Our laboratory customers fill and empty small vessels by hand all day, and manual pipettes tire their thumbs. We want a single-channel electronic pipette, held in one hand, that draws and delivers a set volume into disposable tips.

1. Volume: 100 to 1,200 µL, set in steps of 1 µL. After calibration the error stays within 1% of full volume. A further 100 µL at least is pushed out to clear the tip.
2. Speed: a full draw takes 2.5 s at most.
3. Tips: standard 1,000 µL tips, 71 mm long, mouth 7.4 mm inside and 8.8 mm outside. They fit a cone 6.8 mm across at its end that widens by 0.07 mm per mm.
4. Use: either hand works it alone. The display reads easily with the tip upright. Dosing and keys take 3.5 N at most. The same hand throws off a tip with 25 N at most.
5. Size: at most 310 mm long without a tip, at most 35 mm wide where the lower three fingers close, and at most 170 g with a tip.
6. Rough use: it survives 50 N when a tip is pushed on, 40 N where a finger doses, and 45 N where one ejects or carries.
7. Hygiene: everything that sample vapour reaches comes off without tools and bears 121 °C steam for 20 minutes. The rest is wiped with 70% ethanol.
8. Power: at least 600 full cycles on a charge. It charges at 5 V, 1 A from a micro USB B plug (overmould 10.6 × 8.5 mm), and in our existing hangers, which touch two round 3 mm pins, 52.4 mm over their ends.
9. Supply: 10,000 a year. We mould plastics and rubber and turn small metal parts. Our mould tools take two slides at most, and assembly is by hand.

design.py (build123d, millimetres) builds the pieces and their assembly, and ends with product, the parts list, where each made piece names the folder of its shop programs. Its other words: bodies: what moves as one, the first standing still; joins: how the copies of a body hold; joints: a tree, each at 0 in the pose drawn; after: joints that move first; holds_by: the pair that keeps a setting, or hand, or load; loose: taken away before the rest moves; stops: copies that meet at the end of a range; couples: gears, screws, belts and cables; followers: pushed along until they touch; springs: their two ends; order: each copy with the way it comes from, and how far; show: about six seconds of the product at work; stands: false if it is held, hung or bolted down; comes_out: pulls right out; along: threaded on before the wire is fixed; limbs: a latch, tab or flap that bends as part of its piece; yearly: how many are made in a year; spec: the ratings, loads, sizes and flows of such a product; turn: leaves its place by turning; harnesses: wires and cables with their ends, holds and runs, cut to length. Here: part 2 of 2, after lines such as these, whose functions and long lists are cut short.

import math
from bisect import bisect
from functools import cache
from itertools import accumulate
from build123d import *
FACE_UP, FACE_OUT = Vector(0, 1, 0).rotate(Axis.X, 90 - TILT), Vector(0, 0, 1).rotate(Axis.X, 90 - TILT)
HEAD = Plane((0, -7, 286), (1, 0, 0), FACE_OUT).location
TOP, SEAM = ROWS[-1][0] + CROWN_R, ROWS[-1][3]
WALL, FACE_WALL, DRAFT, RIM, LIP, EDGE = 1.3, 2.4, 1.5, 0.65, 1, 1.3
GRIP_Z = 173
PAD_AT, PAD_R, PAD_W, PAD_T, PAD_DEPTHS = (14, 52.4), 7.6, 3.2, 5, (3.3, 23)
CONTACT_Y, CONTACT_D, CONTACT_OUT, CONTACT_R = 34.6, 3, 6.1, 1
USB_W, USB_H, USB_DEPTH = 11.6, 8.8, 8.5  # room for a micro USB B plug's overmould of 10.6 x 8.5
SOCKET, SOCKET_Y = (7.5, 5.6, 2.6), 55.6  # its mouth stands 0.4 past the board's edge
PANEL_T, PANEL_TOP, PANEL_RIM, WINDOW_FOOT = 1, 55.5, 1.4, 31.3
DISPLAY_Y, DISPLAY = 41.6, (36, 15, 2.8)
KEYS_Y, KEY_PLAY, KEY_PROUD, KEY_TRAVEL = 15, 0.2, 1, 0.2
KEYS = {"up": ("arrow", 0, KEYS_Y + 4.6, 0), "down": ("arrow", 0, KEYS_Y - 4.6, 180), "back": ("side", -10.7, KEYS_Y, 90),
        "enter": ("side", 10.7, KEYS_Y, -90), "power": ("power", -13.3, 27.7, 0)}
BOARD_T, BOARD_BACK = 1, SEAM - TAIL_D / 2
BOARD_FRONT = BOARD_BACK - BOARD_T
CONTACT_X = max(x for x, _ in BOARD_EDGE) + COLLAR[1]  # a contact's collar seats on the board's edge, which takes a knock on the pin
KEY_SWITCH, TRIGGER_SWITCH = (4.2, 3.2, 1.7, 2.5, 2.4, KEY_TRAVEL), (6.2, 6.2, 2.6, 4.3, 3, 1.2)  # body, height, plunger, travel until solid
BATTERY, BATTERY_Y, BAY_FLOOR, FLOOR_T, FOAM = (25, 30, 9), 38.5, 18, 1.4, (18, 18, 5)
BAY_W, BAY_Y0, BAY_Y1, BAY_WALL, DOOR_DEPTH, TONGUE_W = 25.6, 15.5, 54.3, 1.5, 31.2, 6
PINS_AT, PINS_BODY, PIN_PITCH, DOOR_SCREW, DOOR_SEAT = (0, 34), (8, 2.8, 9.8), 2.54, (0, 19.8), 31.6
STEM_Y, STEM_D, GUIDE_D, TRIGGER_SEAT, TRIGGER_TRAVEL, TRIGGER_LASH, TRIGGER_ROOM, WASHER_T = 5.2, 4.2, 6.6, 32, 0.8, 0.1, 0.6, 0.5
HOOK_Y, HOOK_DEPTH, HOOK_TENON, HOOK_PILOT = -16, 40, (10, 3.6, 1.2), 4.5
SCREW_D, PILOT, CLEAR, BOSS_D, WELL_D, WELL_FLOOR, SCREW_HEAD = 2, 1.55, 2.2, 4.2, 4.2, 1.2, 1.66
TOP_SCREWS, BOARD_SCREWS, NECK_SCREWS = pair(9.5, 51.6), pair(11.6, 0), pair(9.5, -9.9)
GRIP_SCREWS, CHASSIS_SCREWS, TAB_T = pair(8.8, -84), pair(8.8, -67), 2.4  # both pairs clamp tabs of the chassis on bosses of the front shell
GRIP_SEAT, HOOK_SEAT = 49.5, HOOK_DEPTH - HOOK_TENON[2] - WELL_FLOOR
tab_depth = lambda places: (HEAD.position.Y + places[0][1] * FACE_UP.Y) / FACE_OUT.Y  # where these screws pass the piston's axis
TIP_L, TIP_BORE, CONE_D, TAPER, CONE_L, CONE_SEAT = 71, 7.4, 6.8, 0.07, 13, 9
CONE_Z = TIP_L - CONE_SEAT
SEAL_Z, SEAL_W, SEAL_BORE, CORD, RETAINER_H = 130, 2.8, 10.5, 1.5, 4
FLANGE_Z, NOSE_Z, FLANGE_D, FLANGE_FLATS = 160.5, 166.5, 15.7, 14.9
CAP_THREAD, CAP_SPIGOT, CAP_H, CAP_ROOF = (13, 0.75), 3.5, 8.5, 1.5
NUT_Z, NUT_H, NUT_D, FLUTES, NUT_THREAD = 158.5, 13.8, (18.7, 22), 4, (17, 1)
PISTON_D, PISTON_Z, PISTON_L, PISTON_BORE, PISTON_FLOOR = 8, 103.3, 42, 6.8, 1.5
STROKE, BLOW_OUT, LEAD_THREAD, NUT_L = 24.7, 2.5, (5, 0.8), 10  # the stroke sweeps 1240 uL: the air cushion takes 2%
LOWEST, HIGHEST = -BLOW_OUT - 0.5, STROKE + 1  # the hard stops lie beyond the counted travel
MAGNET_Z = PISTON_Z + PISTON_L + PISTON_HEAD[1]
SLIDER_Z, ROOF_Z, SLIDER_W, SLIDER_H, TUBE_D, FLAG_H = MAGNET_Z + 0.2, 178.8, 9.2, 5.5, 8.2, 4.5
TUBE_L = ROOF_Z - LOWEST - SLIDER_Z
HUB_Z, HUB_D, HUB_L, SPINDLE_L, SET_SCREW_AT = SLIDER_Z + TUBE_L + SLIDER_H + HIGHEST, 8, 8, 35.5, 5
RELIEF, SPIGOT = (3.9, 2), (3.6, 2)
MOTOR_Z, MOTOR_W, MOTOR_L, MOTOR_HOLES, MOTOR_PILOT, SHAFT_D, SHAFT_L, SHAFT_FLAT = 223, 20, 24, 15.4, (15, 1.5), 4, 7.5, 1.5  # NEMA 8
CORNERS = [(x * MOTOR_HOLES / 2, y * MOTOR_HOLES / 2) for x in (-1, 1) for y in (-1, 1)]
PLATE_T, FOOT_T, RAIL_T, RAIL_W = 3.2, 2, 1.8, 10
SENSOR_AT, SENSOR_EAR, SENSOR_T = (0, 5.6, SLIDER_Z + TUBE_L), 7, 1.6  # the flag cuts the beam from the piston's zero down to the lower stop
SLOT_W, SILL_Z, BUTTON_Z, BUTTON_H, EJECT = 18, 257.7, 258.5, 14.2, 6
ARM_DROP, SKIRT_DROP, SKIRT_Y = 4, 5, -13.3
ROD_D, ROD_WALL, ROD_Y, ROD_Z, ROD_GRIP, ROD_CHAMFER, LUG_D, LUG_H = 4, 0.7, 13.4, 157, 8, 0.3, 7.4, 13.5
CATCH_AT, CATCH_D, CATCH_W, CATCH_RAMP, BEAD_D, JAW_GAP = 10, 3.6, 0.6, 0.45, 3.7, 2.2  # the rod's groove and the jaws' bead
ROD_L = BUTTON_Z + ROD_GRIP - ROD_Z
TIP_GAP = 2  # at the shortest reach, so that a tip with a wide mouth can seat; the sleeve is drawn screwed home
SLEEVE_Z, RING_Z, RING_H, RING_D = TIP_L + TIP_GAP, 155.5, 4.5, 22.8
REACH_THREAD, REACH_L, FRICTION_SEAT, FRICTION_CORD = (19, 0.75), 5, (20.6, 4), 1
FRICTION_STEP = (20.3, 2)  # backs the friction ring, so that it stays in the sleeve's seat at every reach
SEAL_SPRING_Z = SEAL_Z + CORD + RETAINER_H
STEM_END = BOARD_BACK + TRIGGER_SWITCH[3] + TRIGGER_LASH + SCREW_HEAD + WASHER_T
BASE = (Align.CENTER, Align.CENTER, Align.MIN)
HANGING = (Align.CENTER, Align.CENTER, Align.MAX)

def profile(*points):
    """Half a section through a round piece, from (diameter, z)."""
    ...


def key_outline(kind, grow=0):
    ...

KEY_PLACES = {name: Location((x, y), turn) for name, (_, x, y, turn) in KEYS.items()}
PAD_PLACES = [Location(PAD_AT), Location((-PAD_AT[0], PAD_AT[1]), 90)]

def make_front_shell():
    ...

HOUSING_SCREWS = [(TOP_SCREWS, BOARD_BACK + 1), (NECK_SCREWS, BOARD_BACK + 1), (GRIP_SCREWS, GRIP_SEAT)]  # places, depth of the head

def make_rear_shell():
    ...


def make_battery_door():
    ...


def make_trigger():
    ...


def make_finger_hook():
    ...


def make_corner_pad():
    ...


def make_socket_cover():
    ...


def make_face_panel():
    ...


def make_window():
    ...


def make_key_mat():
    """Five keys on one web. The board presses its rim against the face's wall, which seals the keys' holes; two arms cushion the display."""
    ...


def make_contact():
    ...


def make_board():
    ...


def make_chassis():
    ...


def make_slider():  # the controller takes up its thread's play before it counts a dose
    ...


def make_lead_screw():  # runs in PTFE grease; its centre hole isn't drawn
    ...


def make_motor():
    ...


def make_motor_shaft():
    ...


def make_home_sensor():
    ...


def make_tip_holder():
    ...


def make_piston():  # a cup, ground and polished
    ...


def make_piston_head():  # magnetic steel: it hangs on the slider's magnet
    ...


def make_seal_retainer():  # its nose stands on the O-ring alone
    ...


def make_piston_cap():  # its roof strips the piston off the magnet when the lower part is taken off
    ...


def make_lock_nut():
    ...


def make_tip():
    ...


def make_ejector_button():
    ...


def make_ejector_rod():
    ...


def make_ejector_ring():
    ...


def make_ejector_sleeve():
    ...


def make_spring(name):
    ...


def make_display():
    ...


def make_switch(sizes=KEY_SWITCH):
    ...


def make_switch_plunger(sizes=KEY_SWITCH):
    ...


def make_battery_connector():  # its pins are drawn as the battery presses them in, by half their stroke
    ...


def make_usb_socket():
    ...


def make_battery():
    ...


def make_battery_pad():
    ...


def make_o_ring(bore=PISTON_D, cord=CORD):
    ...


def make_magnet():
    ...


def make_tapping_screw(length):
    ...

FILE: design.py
def make_motor_screw():
    with BuildPart() as screw:
        Cylinder(SCREW_D / 2, 6, align=HANGING)
        Cylinder(1.9, 2, align=BASE)
        with BuildSketch(Plane.XY.offset(2)):
            RegularPolygon(0.75, 6, major_radius=False)
        extrude(amount=-1.1, mode=Mode.SUBTRACT)
    return screw.part


def make_set_screw():
    with BuildPart() as screw:
        revolve(profile((0, -2.5), (1.5, -2.5), (SCREW_D, -2.25), (SCREW_D, 0), (0, 0)), Axis.Z)
        with BuildSketch():
            RegularPolygon(0.45, 6, major_radius=False)
        extrude(amount=-1, mode=Mode.SUBTRACT)
    return screw.part


def make_washer():
    with BuildPart() as washer:
        Cylinder(3, WASHER_T, align=BASE)
        Hole(1.35)
    return washer.part


def on_face(depth, x=0, y=0, turn=(0, 0, 0)):
    return HEAD * Location((x, y, -depth), turn)


def on_axis(z, y=0, x=0, turn=(0, 0, 0)):
    return Location((x, y, z), turn)


OVER = (180, 0, 0)
SWITCH_PLACES = [*(on_face(BOARD_FRONT, x, y) for _, x, y, _ in KEYS.values()), on_face(BOARD_BACK, 0, STEM_Y, OVER)]

if __name__ == "__main__":
    pad, contact = make_corner_pad(), make_contact()
    switch, plunger, motor_screw = make_switch(), make_switch_plunger(), make_motor_screw()
    short, screw, long = (make_tapping_screw(length) for length in (5, 6, 14))
    assembly = Compound(children=[
        HEAD * make_front_shell(),  # Front shell-1
        HEAD * make_rear_shell(),  # Rear shell-1
        HEAD * make_battery_door(),  # Battery door-1
        on_face(HOOK_DEPTH, 0, HOOK_Y) * make_finger_hook(),  # Finger hook-1
        *[on_face(depth) * place * pad for depth in PAD_DEPTHS for place in PAD_PLACES],  # Corner pad
        on_face(USB_DEPTH, 0, TOP, (-90, 0, 0)) * make_socket_cover(),  # Socket cover-1
        HEAD * make_face_panel(),  # Face panel-1
        on_face(PANEL_T) * make_window(),  # Window-1
        HEAD * make_key_mat(),  # Key mat-1
        HEAD * make_trigger(),  # Trigger-1
        on_face(TRIGGER_SEAT, 0, STEM_Y) * make_spring("trigger"),  # Trigger spring-1
        on_face(STEM_END, 0, STEM_Y) * make_washer(),  # Washer-1
        on_face(STEM_END - WASHER_T, 0, STEM_Y) * screw,  # Screw-1
        on_face(HOOK_SEAT, 0, HOOK_Y) * screw,  # Screw-2
        on_face(DOOR_SEAT, *DOOR_SCREW, OVER) * screw,  # Screw-3
        *[on_axis(SENSOR_AT[2], SENSOR_AT[1] + SENSOR_T, x, (-90, 0, 0)) * screw for x in (-SENSOR_EAR, SENSOR_EAR)],  # Screw
        *[on_face(seat, *at, OVER) * screw for places, seat in HOUSING_SCREWS[:2] for at in places],  # Screw
        *[on_face(GRIP_SEAT, *at, OVER) * long for at in GRIP_SCREWS],  # Grip screw
        *[on_face(tab_depth(CHASSIS_SCREWS) + TAB_T / 2, *at, OVER) * make_tapping_screw(8) for at in CHASSIS_SCREWS],  # Chassis screw
        *[on_face(BOARD_BACK, *at, OVER) * short for at in BOARD_SCREWS],  # Board screw
        on_face(BOARD_BACK) * make_board(),  # Board-1
        on_face(BOARD_FRONT, 0, DISPLAY_Y) * make_display(),  # Display-1
        *[place * switch for place in SWITCH_PLACES[:-1]],  # Switch
        *[place * plunger for place in SWITCH_PLACES[:-1]],  # Switch plunger
        SWITCH_PLACES[-1] * make_switch(TRIGGER_SWITCH),  # Trigger switch-1
        SWITCH_PLACES[-1] * make_switch_plunger(TRIGGER_SWITCH),  # Trigger switch plunger-1
        on_face(BOARD_BACK, *PINS_AT) * make_battery_connector(),  # Battery connector-1
        on_face(BOARD_BACK, 0, SOCKET_Y) * make_usb_socket(),  # Socket-1
        *[on_face(SEAM, way * CONTACT_X, CONTACT_Y, (0, way * 90, 0)) * contact for way in (-1, 1)],  # Contact
        on_face(BAY_FLOOR, 0, BATTERY_Y) * make_battery(),  # Battery-1
        on_face(BAY_FLOOR + BATTERY[2], 0, BATTERY_Y) * make_battery_pad(),  # Battery pad-1
        on_axis(GRIP_Z) * make_chassis(),  # Chassis-1
        on_axis(MOTOR_Z) * make_motor(),  # Motor-1
        on_axis(MOTOR_Z) * make_motor_shaft(),  # Motor shaft-1
        *[on_axis(MOTOR_Z - PLATE_T, y, x, OVER) * motor_screw for x, y in CORNERS],  # Motor screw
        on_axis(HUB_Z) * make_lead_screw(),  # Lead screw-1
        on_axis(HUB_Z + SET_SCREW_AT, -HUB_D / 2, 0, (90, 0, 0)) * make_set_screw(),  # Set screw-1
        on_axis(SLIDER_Z) * make_slider(),  # Slider-1
        on_axis(MAGNET_Z) * make_magnet(),  # Magnet-1
        Location(SENSOR_AT) * make_home_sensor(),  # Home sensor-1
        on_axis(CONE_Z) * make_tip_holder(),  # Tip holder-1
        on_axis(SEAL_Z + CORD / 2) * make_o_ring(),  # O-ring-1
        on_axis(SEAL_Z + CORD) * make_seal_retainer(),  # Seal retainer-1
        on_axis(SEAL_SPRING_Z) * make_spring("seal"),  # Seal spring-1
        on_axis(PISTON_Z) * make_piston(),  # Piston-1
        on_axis(PISTON_Z + PISTON_L) * make_piston_head(),  # Piston head-1
        on_axis(NOSE_Z) * make_piston_cap(),  # Piston cap-1
        on_axis(NUT_Z) * make_lock_nut(),  # Lock nut-1
        on_axis(BUTTON_Z) * make_ejector_button(),  # Ejector button-1
        on_axis(ROD_Z, ROD_Y) * make_ejector_rod(),  # Ejector rod-1
        on_axis(MOTOR_Z, ROD_Y) * make_spring("ejector"),  # Ejector spring-1
        on_axis(RING_Z) * make_ejector_ring(),  # Ejector ring-1
        on_axis(RING_Z - FRICTION_STEP[1] - FRICTION_CORD / 2) * make_o_ring(REACH_THREAD[0], FRICTION_CORD),  # Friction ring-1
        on_axis(SLEEVE_Z) * make_ejector_sleeve(),  # Ejector sleeve-1
        on_axis(0) * make_tip(),  # Tip-1
    ])


def made(name, material, finish, **more):
    return {name: {"folder": name.lower().replace(" ", "_"), "material": material, "finish": finish, **more}}


def thread(male, size, z0, z1):
    return {"male": male, "d": size[0], "pitch": size[1], "from": [0, 0, z0], "to": [0, 0, z1]}


def spot(depth, x=0, y=0):
    return on_face(depth, x, y).position


def copies(name, first, last):
    return [f"{name}-{k}" for k in range(first, last + 1)]


def put(names, way, travel):
    return {"put": [names] if isinstance(names, str) else names, "from": way, "travel": travel}


def leads(name, after, ref, unit, run, gauge, colours, amps, holds=None):
    """The leads that a bought unit comes with, and their plug on the board."""
    return {"name": name, "after": after, "ends": {"unit": {"by": "lead", "pitch": 0.9, **unit}, "plug": {"board": "Board-1", "ref": ref}},
            "holds": holds or {}, "runs": [["unit", *run, "plug"]],
            "wires": [[net, f"unit.{k}", f"plug.{k}", f"{gauge} {colour}", amps] for k, (net, colour) in enumerate(colours.items(), 1)]}


def key_limb(name):
    """A key rocks on the web, about a line along its far edge."""
    kind, x, y, _ = KEYS[name]
    place, box = KEY_PLACES[name], (KEY_PLACES[name] * key_outline(kind)).bounding_box()
    return {"name": name, "of": "Key mat-1", "box": [box.min - (0, 0, BOARD_FRONT - 2), box.max + (0, 0, 2)], "at": (HEAD * place * Pos(0, KEY_ARM, -FACE_WALL)).position,
            "axis": (HEAD * place).x_axis.direction, "range": [0, KEY_ROCK]}


def jaw_limb(name, side):
    """A jaw of the ejector ring's lug, which the rod's end bends aside."""
    xs = sorted((side * JAW_GAP / 2, side * LUG_D / 2))
    return {"name": name, "of": "Ejector ring-1", "box": [[xs[0], ROD_Y - LUG_D / 2, RING_H + 1], [xs[1], ROD_Y + LUG_D / 2, LUG_H + 1]],
            "at": [side * LUG_D / 3, ROD_Y, RING_Z + RING_H + 1], "axis": [0, side, 0], "range": [0, 3]}


def act(name, joint, start, end, grip, at, by, curve):
    return {"act": name, "joint": joint, "from": start, "to": end, "grip": grip, "at": at, "hold": "Rear shell-1", "by": by, "curve": curve, "source": "worked"}


THREADS = {"Chassis": [thread(True, NUT_THREAD, NOSE_Z - GRIP_Z, -0.5)],
           "Lock nut": [thread(False, NUT_THREAD, NUT_H, NOSE_Z - NUT_Z - 0.5)],
           "Tip holder": [thread(False, CAP_THREAD, NOSE_Z - CONE_Z, NOSE_Z - CONE_Z - CAP_SPIGOT - 0.5)],
           "Piston cap": [thread(True, CAP_THREAD, -CAP_SPIGOT, 0)],
           "Slider": [thread(False, LEAD_THREAD, TUBE_L + SLIDER_H, TUBE_L + SLIDER_H - NUT_L)],
           "Lead screw": [thread(True, LEAD_THREAD, SPIGOT[1] - SPINDLE_L, -RELIEF[1])],
           "Ejector ring": [thread(True, REACH_THREAD, -FRICTION_SEAT[1] - REACH_L, -FRICTION_SEAT[1])],
           "Ejector sleeve": [thread(False, REACH_THREAD, RING_Z - SLEEVE_Z - FRICTION_SEAT[1], RING_Z - SLEEVE_Z - FRICTION_SEAT[1] - REACH_L - 0.5)]}
WHITE, NAVY, KEY_BLUE, STEEL = "#f2f2f0 plastic", "#18207a plastic", "#34479c plastic", "stainless steel"
UP, DOWN, IN = [0, 0, 1], [0, 0, -1], -FACE_OUT
SWITCHES = {**{name: (f"Switch-{k}", f"Switch plunger-{k}", name, KEY_TRAVEL) for k, name in enumerate(KEYS, 1)},
            "trigger": ("Trigger switch-1", "Trigger switch plunger-1", "Screw-1", TRIGGER_SWITCH[-1])}  # body, plunger, what presses it, travel
JAWS, KEY_ARM = ("left jaw", "right jaw"), 4
KEY_ROCK = math.degrees(KEY_TRAVEL / (KEY_ARM + 1.2))
TURNS = 360 / LEAD_THREAD[1]  # degrees of the motor for 1 mm
NUT_TURNS = 360 * (NUT_Z + NUT_H - NOSE_Z) / NUT_THREAD[1]
PISTON_RISE = NOSE_Z + CAP_H - CAP_ROOF - MAGNET_Z
MOTOR = "hybrid stepper motor NEMA 8, 20 x 24, 1.8 deg, 4 V 0.5 A, 8 ohm, 1.6 mH, 14 mNm"
SWITCH = "tactile switch 4.2 x 3.2 x 2.5, 1.6 N"
SOFT_SWITCH = "tactile switch 6.2 x 6.2 x 4.3, 1.5 N, with a soft plunger: closes at 0.4, solid at 1.2"

product = {
    "name": "Electronic pipette 1200 uL", "yearly": 10000, "stands": False,
    "pieces": {
        **made("Front shell", "PC-ABS", WHITE), **made("Rear shell", "PC-ABS", WHITE), **made("Battery door", "PC-ABS", WHITE),
        **made("Finger hook", "PC-ABS", WHITE), **made("Corner pad", "rubber EPDM", "#0a58b0 plastic"), **made("Socket cover", "TPE", WHITE),
        **made("Face panel", "ABS", "#66666e plastic"), **made("Window", "PC", "clear"),
        **made("Key mat", "silicone", KEY_BLUE),
        **made("Trigger", "ABS", "#4682bd plastic"), **made("Trigger spring", "stainless steel 304", STEEL),
        **made("Board", "FR4", "green plastic"), **made("Contact", "brass C360", "gold"),
        **made("Chassis", "PBT-GF30", "light grey plastic", threads=THREADS["Chassis"]),
        **made("Lead screw", "stainless steel 303", STEEL, threads=THREADS["Lead screw"]),
        **made("Slider", "acetal (POM)", "black plastic", threads=THREADS["Slider"]),
        **made("Tip holder", "PVDF", WHITE, threads=THREADS["Tip holder"]), **made("Seal retainer", "PVDF", WHITE),
        **made("Piston", "stainless steel 316", STEEL), **made("Piston head", "stainless steel 430", STEEL), **made("Seal spring", "stainless steel 304", STEEL),
        **made("Piston cap", "PVDF", WHITE, threads=THREADS["Piston cap"]),
        **made("Lock nut", "PC", "#0a4a96 plastic", threads=THREADS["Lock nut"]),
        **made("Ejector button", "ABS", NAVY), **made("Ejector rod", "stainless steel 304", STEEL),  # hard-drawn tube
        **made("Ejector spring", "stainless steel 304", STEEL),
        **made("Ejector ring", "PP", WHITE, threads=THREADS["Ejector ring"]), **made("Ejector sleeve", "PP", WHITE, threads=THREADS["Ejector sleeve"]),
        "Tip": {"bought": "pipette tip 1000 to 1200 uL", "material": "PP medical", "finish": "#8fb0ea plastic", "grams": 0.8},
        "Motor": {"bought": MOTOR, "material": "steel", "finish": "blackened steel", "grams": 39,
                  "threads": [{"male": False, "d": SCREW_D, "pitch": 0.4, "from": [x, y, 0], "to": [x, y, 3.5]} for x, y in CORNERS]},
        "Motor shaft": {"bought": MOTOR, "material": "stainless steel 303", "finish": STEEL, "grams": 3},
        "Home sensor": {"bought": "slotted optical sensor 3 V with three leads", "material": "PC", "finish": "black plastic", "grams": 0.3},
        "Display": {"bought": "segment LCD module 36 x 15, I2C, 3 V, with solder pads", "material": "glass", "finish": "#d5e0d8 plastic", "grams": 4},
        "Switch": {"bought": SWITCH, "material": "PA6", "finish": "black plastic", "grams": 0.1},
        "Switch plunger": {"bought": SWITCH, "material": "PA6", "finish": "grey plastic", "grams": 0.02},
        "Trigger switch": {"bought": SOFT_SWITCH, "material": "PA6", "finish": "black plastic", "grams": 0.25},
        "Trigger switch plunger": {"bought": SOFT_SWITCH, "material": "silicone", "finish": "grey plastic", "grams": 0.03},
        "Battery": {"bought": "lithium-ion battery 3.7 V 740 mAh with protection circuit, thermistor and three contact pads", "finish": "aluminium", "grams": 14.5},
        "Battery connector": {"bought": "battery connector with three spring pins at 2.54, 3 A, 0.6 N each, stroke 1.4", "material": "brass C360", "finish": "gold", "grams": 0.5},
        "Battery pad": {"bought": "self-adhesive foam pad 18 x 18 x 5", "material": "foam", "finish": "black rubber", "grams": 0.2},
        "Socket": {"bought": "micro USB B socket 7.5 x 5.6 x 2.6 for soldering on a board", "material": "stainless steel 304", "finish": STEEL, "grams": 0.4},
        "O-ring": {"bought": "ORING 8x1.5", "material": "rubber EPDM"},  # 50 Shore A, greased
        "Friction ring": {"bought": "ORING 19x1", "material": "rubber EPDM"},  # 70 Shore A, greased
        "Magnet": {"bought": "MAGNET 6x4"},  # NdFeB N45, nickel-plated: 7 to 11 N on the piston's head
        "Screw": {"bought": "TAPPING 2x6"}, "Grip screw": {"bought": "TAPPING 2x14"}, "Chassis screw": {"bought": "TAPPING 2x8"}, "Board screw": {"bought": "TAPPING 2x5"},
        "Motor screw": {"bought": "ISO4762 M2x6"}, "Set screw": {"bought": "ISO4026 M2x2.5"}, "Washer": {"bought": "ISO7089 M2.5"}},
    "bodies": {
        "frame": ["Front shell-1"], "rotor": ["Motor shaft-1", "Lead screw-1", "Set screw-1"], "slider": ["Slider-1", "Magnet-1"], "piston": ["Piston-1", "Piston head-1"],
        "ejector": ["Ejector button-1", "Ejector rod-1"], "ring": ["Ejector ring-1", "Friction ring-1"], "sleeve": ["Ejector sleeve-1"], "nut": ["Lock nut-1"],
        "lower part": ["Tip holder-1", "O-ring-1", "Seal retainer-1", "Seal spring-1", "Piston cap-1"], "tip": ["Tip-1"],
        "trigger": ["Trigger-1", "Washer-1", "Screw-1"], **{f"{name} switch": [plunger] for name, (_, plunger, *_) in SWITCHES.items()}},
    "joins": [
        ["Face panel-1", "Front shell-1", "glue"], ["Window-1", "Front shell-1", "glue"],
        *[[f"Corner pad-{k}", "Front shell-1" if k < 3 else "Rear shell-1", "glue"] for k in range(1, 5)],
        *[[part, "Board-1", "solder"] for part in ["Display-1", "Battery connector-1", "Socket-1", *(body for body, *_ in SWITCHES.values()), *copies("Contact", 1, 2)]],
        ["Ejector rod-1", "Ejector button-1", "glue"], ["Battery pad-1", "Battery-1", "glue"],
        ["Magnet-1", "Slider-1", "press"], ["Piston head-1", "Piston-1", "press"]],
    "joints": [
        {"name": "motor", "type": "hinge", "on": "frame", "moves": "rotor", "at": [0, 0, MOTOR_Z], "axis": DOWN, "range": [LOWEST * TURNS, HIGHEST * TURNS]},
        {"name": "slider", "type": "slide", "on": "frame", "moves": "slider", "at": [0, 0, ROOF_Z], "axis": UP, "range": [LOWEST, HIGHEST]},
        {"name": "piston", "type": "slide", "on": "lower part", "moves": "piston", "at": [0, 0, SEAL_Z], "axis": UP, "range": [LOWEST, PISTON_RISE],
         "holds_by": ["Piston head-1", "Magnet-1"]},
        {"name": "eject", "type": "slide", "on": "frame", "moves": "ejector", "at": [0, ROD_Y, MOTOR_Z], "axis": DOWN, "range": [0, EJECT]},
        {"name": "ring", "type": "slide", "on": "ejector", "moves": "ring", "at": [0, ROD_Y, ROD_Z], "axis": DOWN, "range": [0, 105], "comes_out": True,
         "holds_by": ["Ejector ring-1", "Ejector rod-1"]},
        {"name": "reach", "type": "screw", "on": "ring", "moves": "sleeve", "at": [0, 0, RING_Z], "axis": DOWN, "pitch": REACH_THREAD[1], "range": [0, 2880], "comes_out": True,
         "holds_by": ["Friction ring-1", "Ejector sleeve-1"]},
        {"name": "nut", "type": "screw", "on": "frame", "moves": "nut", "at": [0, 0, NOSE_Z], "axis": DOWN, "pitch": NUT_THREAD[1], "range": [0, NUT_TURNS],
         "comes_out": True, "after": {"ring": 105}, "holds_by": ["Lock nut-1", "Tip holder-1"]},
        {"name": "lower part", "type": "slide", "on": "frame", "moves": "lower part", "at": [0, 0, NOSE_Z], "axis": DOWN, "range": [0, 35], "comes_out": True,
         "after": {"ring": 105, "nut": NUT_TURNS}, "holds_by": "hand"},  # the nut clamps it; the hand holds it once the nut is off
        {"name": "tip", "type": "slide", "on": "lower part", "moves": "tip", "at": [0, 0, CONE_Z], "axis": DOWN, "range": [0, 110], "loose": True,
         "holds_by": ["Tip-1", "Tip holder-1"]},
        {"name": "trigger", "type": "slide", "on": "frame", "moves": "trigger", "at": spot(BAY_FLOOR, 0, STEM_Y), "axis": FACE_OUT, "range": [0, TRIGGER_TRAVEL]},
        *[{"name": f"{name} switch", "type": "slide", "on": "frame", "moves": f"{name} switch", "at": place.position, "axis": -place.z_axis.direction,
           "range": [0, SWITCHES[name][-1]]} for name, place in zip(SWITCHES, SWITCH_PLACES)]],
    "limbs": [*map(key_limb, KEYS), *map(jaw_limb, JAWS, (-1, 1)),
              {"name": "cover", "of": "Socket cover-1", "box": [[-8, -6, -1.5], [USB_W / 2 + 1.3, 7, 5]], "at": spot(USB_DEPTH, USB_W / 2 + 1.3, TOP + 0.4), "axis": -FACE_OUT,
               "range": [0, 120]}],
    "couples": [{"follows": "slider", "drive": "motor", "ratio": 1 / TURNS, "between": ["Slider-1", "Lead screw-1"]}],
    "followers": [
        {"joint": "piston", "between": ["Piston head-1", "Magnet-1"], "toward": 1},  # the magnet draws it
        {"joint": "tip", "between": ["Tip-1", "Ejector sleeve-1"], "toward": -1},  # an ejected tip falls away and doesn't come back
        *[{"joint": jaw, "between": [jaw, "Ejector rod-1"], "toward": -1} for jaw in JAWS],
        *[{"joint": f"{name} switch", "between": [plunger, presser], "toward": -1} for name, (_, plunger, presser, _) in SWITCHES.items()]],
    "stops": [
        {"joint": "slider", "at": LOWEST, "between": ["Slider-1", "Chassis-1"]}, {"joint": "slider", "at": HIGHEST, "between": ["Slider-1", "Lead screw-1"]},
        {"joint": "piston", "at": LOWEST, "between": ["Piston-1", "Tip holder-1"]},
        *[{"joint": "eject", "at": at, "between": ["Ejector button-1", "Front shell-1"]} for at in (0, EJECT)],
        {"joint": "trigger", "at": 0, "between": ["Washer-1", "Rear shell-1"]}, {"joint": "trigger", "at": TRIGGER_TRAVEL, "between": ["Trigger-1", "Rear shell-1"]},
        *[{"joint": f"{name} switch", "at": travel, "between": [plunger, body]} for name, (body, plunger, _, travel) in SWITCHES.items()]],
    "springs": [
        {"copy": "Seal spring-1", "from": ["lower part", [0, 0, SEAL_SPRING_Z]], "to": ["lower part", [0, 0, NOSE_Z - CAP_SPIGOT]]},
        {"copy": "Ejector spring-1", "from": ["frame", [0, ROD_Y, MOTOR_Z]], "to": ["ejector", [0, ROD_Y, BUTTON_Z - ARM_DROP]]},
        {"copy": "Trigger spring-1", "from": ["frame", spot(BAY_FLOOR, 0, STEM_Y)], "to": ["trigger", spot(TRIGGER_SEAT, 0, STEM_Y)]}],
    "order": [
        {"put": ["Front shell-1"]}, put("Face panel-1", FACE_OUT, 10), put("Window-1", FACE_OUT, 10), put("Key mat-1", IN, 20),
        {"group": "board", "steps": [
            {"put": ["Board-1"]}, *[put([body, plunger], place.z_axis.direction, 10) for (body, plunger, *_), place in zip(SWITCHES.values(), SWITCH_PLACES)],
            put("Display-1", FACE_OUT, 10), put("Battery connector-1", IN, 10), put("Socket-1", IN, 10)]},
        put("@board", IN, 30), put(copies("Board screw", 1, 2), IN, 20), put(copies("Contact", 1, 2), IN, 20),  # the contacts are soldered as they lie in their notches
        {"group": "motor", "steps": [{"put": ["Motor-1", "Motor shaft-1"]}, put("Lead screw-1", DOWN, 12), put("Set screw-1", [0, -1, 0], 12)]},
        {"group": "pusher", "steps": [{"put": ["Ejector button-1"]}, put("Ejector rod-1", DOWN, 15), put("Ejector spring-1", DOWN, ROD_L)]},
        {"group": "slider", "steps": [{"put": ["Slider-1"]}, put("Magnet-1", DOWN, 10)]},
        {"group": "drive", "steps": [
            {"put": ["Chassis-1"]}, {"put": ["@slider"], "path": [[0, 0, ROOF_Z - MAGNET_Z + 0.4], [0, -25, 0]]},
            put("@motor", UP, 55),  # the lead screw is turned into the slider on the way
            put(copies("Motor screw", 1, 4), DOWN, 65), put("Home sensor-1", [0, 1, 0], 20), put(copies("Screw", 4, 5), [0, 1, 0], 20), put("@pusher", UP, ROD_L)]},
        put("@drive", IN, 50), put(copies("Chassis screw", 1, 2), IN, 30), put("Socket cover-1", IN, 20),
        {"group": "back", "steps": [
            {"put": ["Rear shell-1"]}, put("Finger hook-1", IN, 10), put("Screw-2", FACE_OUT, 40), put("Trigger spring-1", IN, 25), put("Trigger-1", IN, 35),
            put("Washer-1", FACE_OUT, 15), put("Screw-1", FACE_OUT, 15)]},
        put("@back", IN, 50), put(copies("Screw", 6, 9) + copies("Grip screw", 1, 2), IN, 45),
        put(copies("Corner pad", 1, 2), FACE_OUT, 15), put(copies("Corner pad", 3, 4), IN, 20), put("Battery-1", IN, 25), put("Battery pad-1", IN, 10),
        {"put": ["Battery door-1"], "turn": {"at": spot(DOOR_DEPTH + 1.2, 0, BAY_Y1 + 1), "axis": [1, 0, 0], "angle": 8}, "path": [FACE_UP * -2.5, IN * 15]},
        put("Screw-3", IN, 15),
        {"group": "piston", "steps": [{"put": ["Piston-1"]}, put("Piston head-1", UP, 10)]},
        {"group": "lower part", "steps": [
            {"put": ["Tip holder-1"]}, put("O-ring-1", UP, 45), put("Seal retainer-1", UP, 45), put("Seal spring-1", UP, 45), put("@piston", UP, 70),
            put("Piston cap-1", UP, 10)]},
        put("@lower part", DOWN, 35), put("Lock nut-1", DOWN, 115),
        {"group": "sleeve", "steps": [{"put": ["Ejector ring-1"]}, put("Friction ring-1", DOWN, 12), put("Ejector sleeve-1", DOWN, 12)]},
        put("@sleeve", DOWN, 105), put("Tip-1", DOWN, 15)],
    "harnesses": [
        leads("Motor leads", "@drive", "J3", {"on": "Motor-1", "at": [5, -3, MOTOR_Z + MOTOR_L], "out": UP, "row": [1, 0, 0]},
              [34, [5.5, -4, 262]], "AWG30", {"A1": "black", "A2": "green", "B2": "blue", "B1": "red"}, 0.5),
        leads("Sensor leads", "@drive", "J4", {"on": "Home sensor-1", "at": [-2.4, SENSOR_AT[1] + 3.3, SENSOR_AT[2] + 2], "out": UP, "row": [1, 0, 0]},
              [21, "rail", 40, [-6.5, 11, 216], "motor", 55, [-5.5, 3, 256], [-4.5, -3.5, 268]], "AWG30", {"LED": "red", "HOME": "white", "GND": "black"}, 0.01,
              {"rail": {"by": "glue", "on": "Chassis-1", "at": [-5.6, RAIL_W / 2 + 0.9, 201], "along": UP},
               "motor": {"by": "tape", "on": "Motor-1", "at": [-6, MOTOR_W / 2 + 0.9, MOTOR_Z + MOTOR_L / 2], "along": UP}})],
    "spec": {
        "size": [None, None, 280 + CONE_Z], "grams": 170, "volts": 3.7, "run_hours": 3, "range_c": [5, 40],
        "mates": [["Tip holder-1", "tip cone 1000"], ["Tip-1", "tip 1000"]],
        "wetted": ["Tip-1", "Tip holder-1", "Piston-1", "O-ring-1"],  # the tip meets the sample, the others only its vapour
        "meets": ["water", "ethanol", "autoclave"],  # only the lower part is autoclaved
        "work": [{"drive": "motor", "by": "motor", "out": "piston", "travel": STROKE + BLOW_OUT, "newtons": 2, "rated": 5.3},  # N mm at 15 turns a second
                 {"drive": "eject", "by": "finger", "out": "tip", "travel": EJECT - TIP_GAP, "newtons": 12}],
        "flows": [{"of": "air", "bar": 0.05, "in": [0, 0, PISTON_Z - BLOW_OUT - 5], "out": [0, 0, CONE_Z + 1], "bore": 2}],
        "loads": [{"on": "Tip holder-1", "newtons": 50, "way": UP, "at": [0, 0, CONE_Z]}, {"joint": "eject", "newtons": 45}, {"joint": "trigger", "newtons": 40},
                  {"on": "Finger hook-1", "newtons": 45, "way": UP, "at": spot(HOOK_DEPTH + 12, 0, HOOK_Y - 1)}],
        "acts": [
            {"act": "lift", "mate": "stand", "grip": "Front shell-1", "at": [0, -13, 215], "curve": [[0, 1.85], [50, 1.85]], "source": "worked"},
            act("key press", "enter", 0, KEY_ROCK, "Key mat-1", spot(-KEY_PROUD, *KEYS["enter"][1:3]), ["Key mat-1", "dome of the bought switch"],
                [[0, 0.3], [0.6 * KEY_ROCK, 2], [0.85 * KEY_ROCK, 1.5], [KEY_ROCK, 2.9]]),
            act("tip on", "tip", 15, 0, "Tip-1", [0, -4.3, TIP_L - 5], [["Tip-1", "Tip holder-1"]], [[15, 0], [0.6, 0], [0.3, 8], [0, 16]]),  # a rack holds the tip
            act("trigger: take up, dispense", "trigger", 0, TRIGGER_TRAVEL, "Trigger-1", spot(34.4, 0, STEM_Y), ["Trigger spring-1", "dome of the bought switch"],
                [[0, 0.85], [TRIGGER_LASH, 0.9], [0.4, 2.45], [0.5, 1.9], [TRIGGER_TRAVEL, 2.9]]),
            act("tip eject", "eject", 0, EJECT, "Ejector button-1", [0, -20, BUTTON_Z + BUTTON_H - 2.1], ["Ejector spring-1", ["Tip-1", "Tip holder-1"]],
                [[0, 2.7], [TIP_GAP, 3.3], [TIP_GAP + 0.2, 19], [TIP_GAP + 0.7, 3.5], [EJECT, 4.4]]),
            act("set the reach", "reach", 0, 720, "Ejector sleeve-1", [0, -RING_D / 2 + 0.2, RING_Z - 10], [["Friction ring-1", "Ejector sleeve-1"]], [[0, 130], [20, 100], [720, 100]]),
            act("pull the ejector off", "ring", 0, 105, "Ejector ring-1", [0, -RING_D / 2, RING_Z + 2], [["Ejector ring-1", "Ejector rod-1"]],
                [[0, 0], [0.4, 20], [0.8, 6], [CATCH_AT - 1, 6], [CATCH_AT, 0], [105, 0]]),
            act("undo the lock nut", "nut", 0, NUT_TURNS, "Lock nut-1", [3.9, -9.4, NUT_Z + NUT_H / 2], [["Lock nut-1", "Tip holder-1"]],
                [[0, 200], [20, 15], [NUT_TURNS, 5]]),
            act("take the lower part off", "lower part", 0, 35, "Tip holder-1", [0, -6.8, SEAL_Z + 15], [["Piston-1", "O-ring-1"], "Magnet-1"],
                [[0, 2], [PISTON_RISE, 2], [PISTON_RISE + 0.1, 11], [PISTON_RISE + 1, 3], [PISTON_RISE + 4, 0], [35, 0]]),
            act("open the socket's cover", "cover", 0, 120, "Socket cover-1", spot(USB_DEPTH + USB_H / 2 + 0.6, -2.5, TOP + 3.5), [["Socket cover-1", "Rear shell-1"]],
                [[0, 0], [2, 3], [10, 0.3], [120, 0.5]])]},
    "show": [
        {"move": {"enter": KEY_ROCK}, "seconds": 0.3}, {"move": {"enter": 0, "trigger": TRIGGER_TRAVEL}, "seconds": 0.3},
        {"move": {"trigger": 0, "motor": STROKE * TURNS}, "seconds": 2, "steady": True}, {"move": {"trigger": TRIGGER_TRAVEL}, "seconds": 0.3},
        {"move": {"trigger": 0, "motor": -BLOW_OUT * TURNS}, "seconds": 2.2, "steady": True}, {"move": {"motor": 0}, "seconds": 0.3},
        {"move": {"eject": EJECT}, "seconds": 0.9}, {"move": {"eject": 0}, "seconds": 0.7}],
}
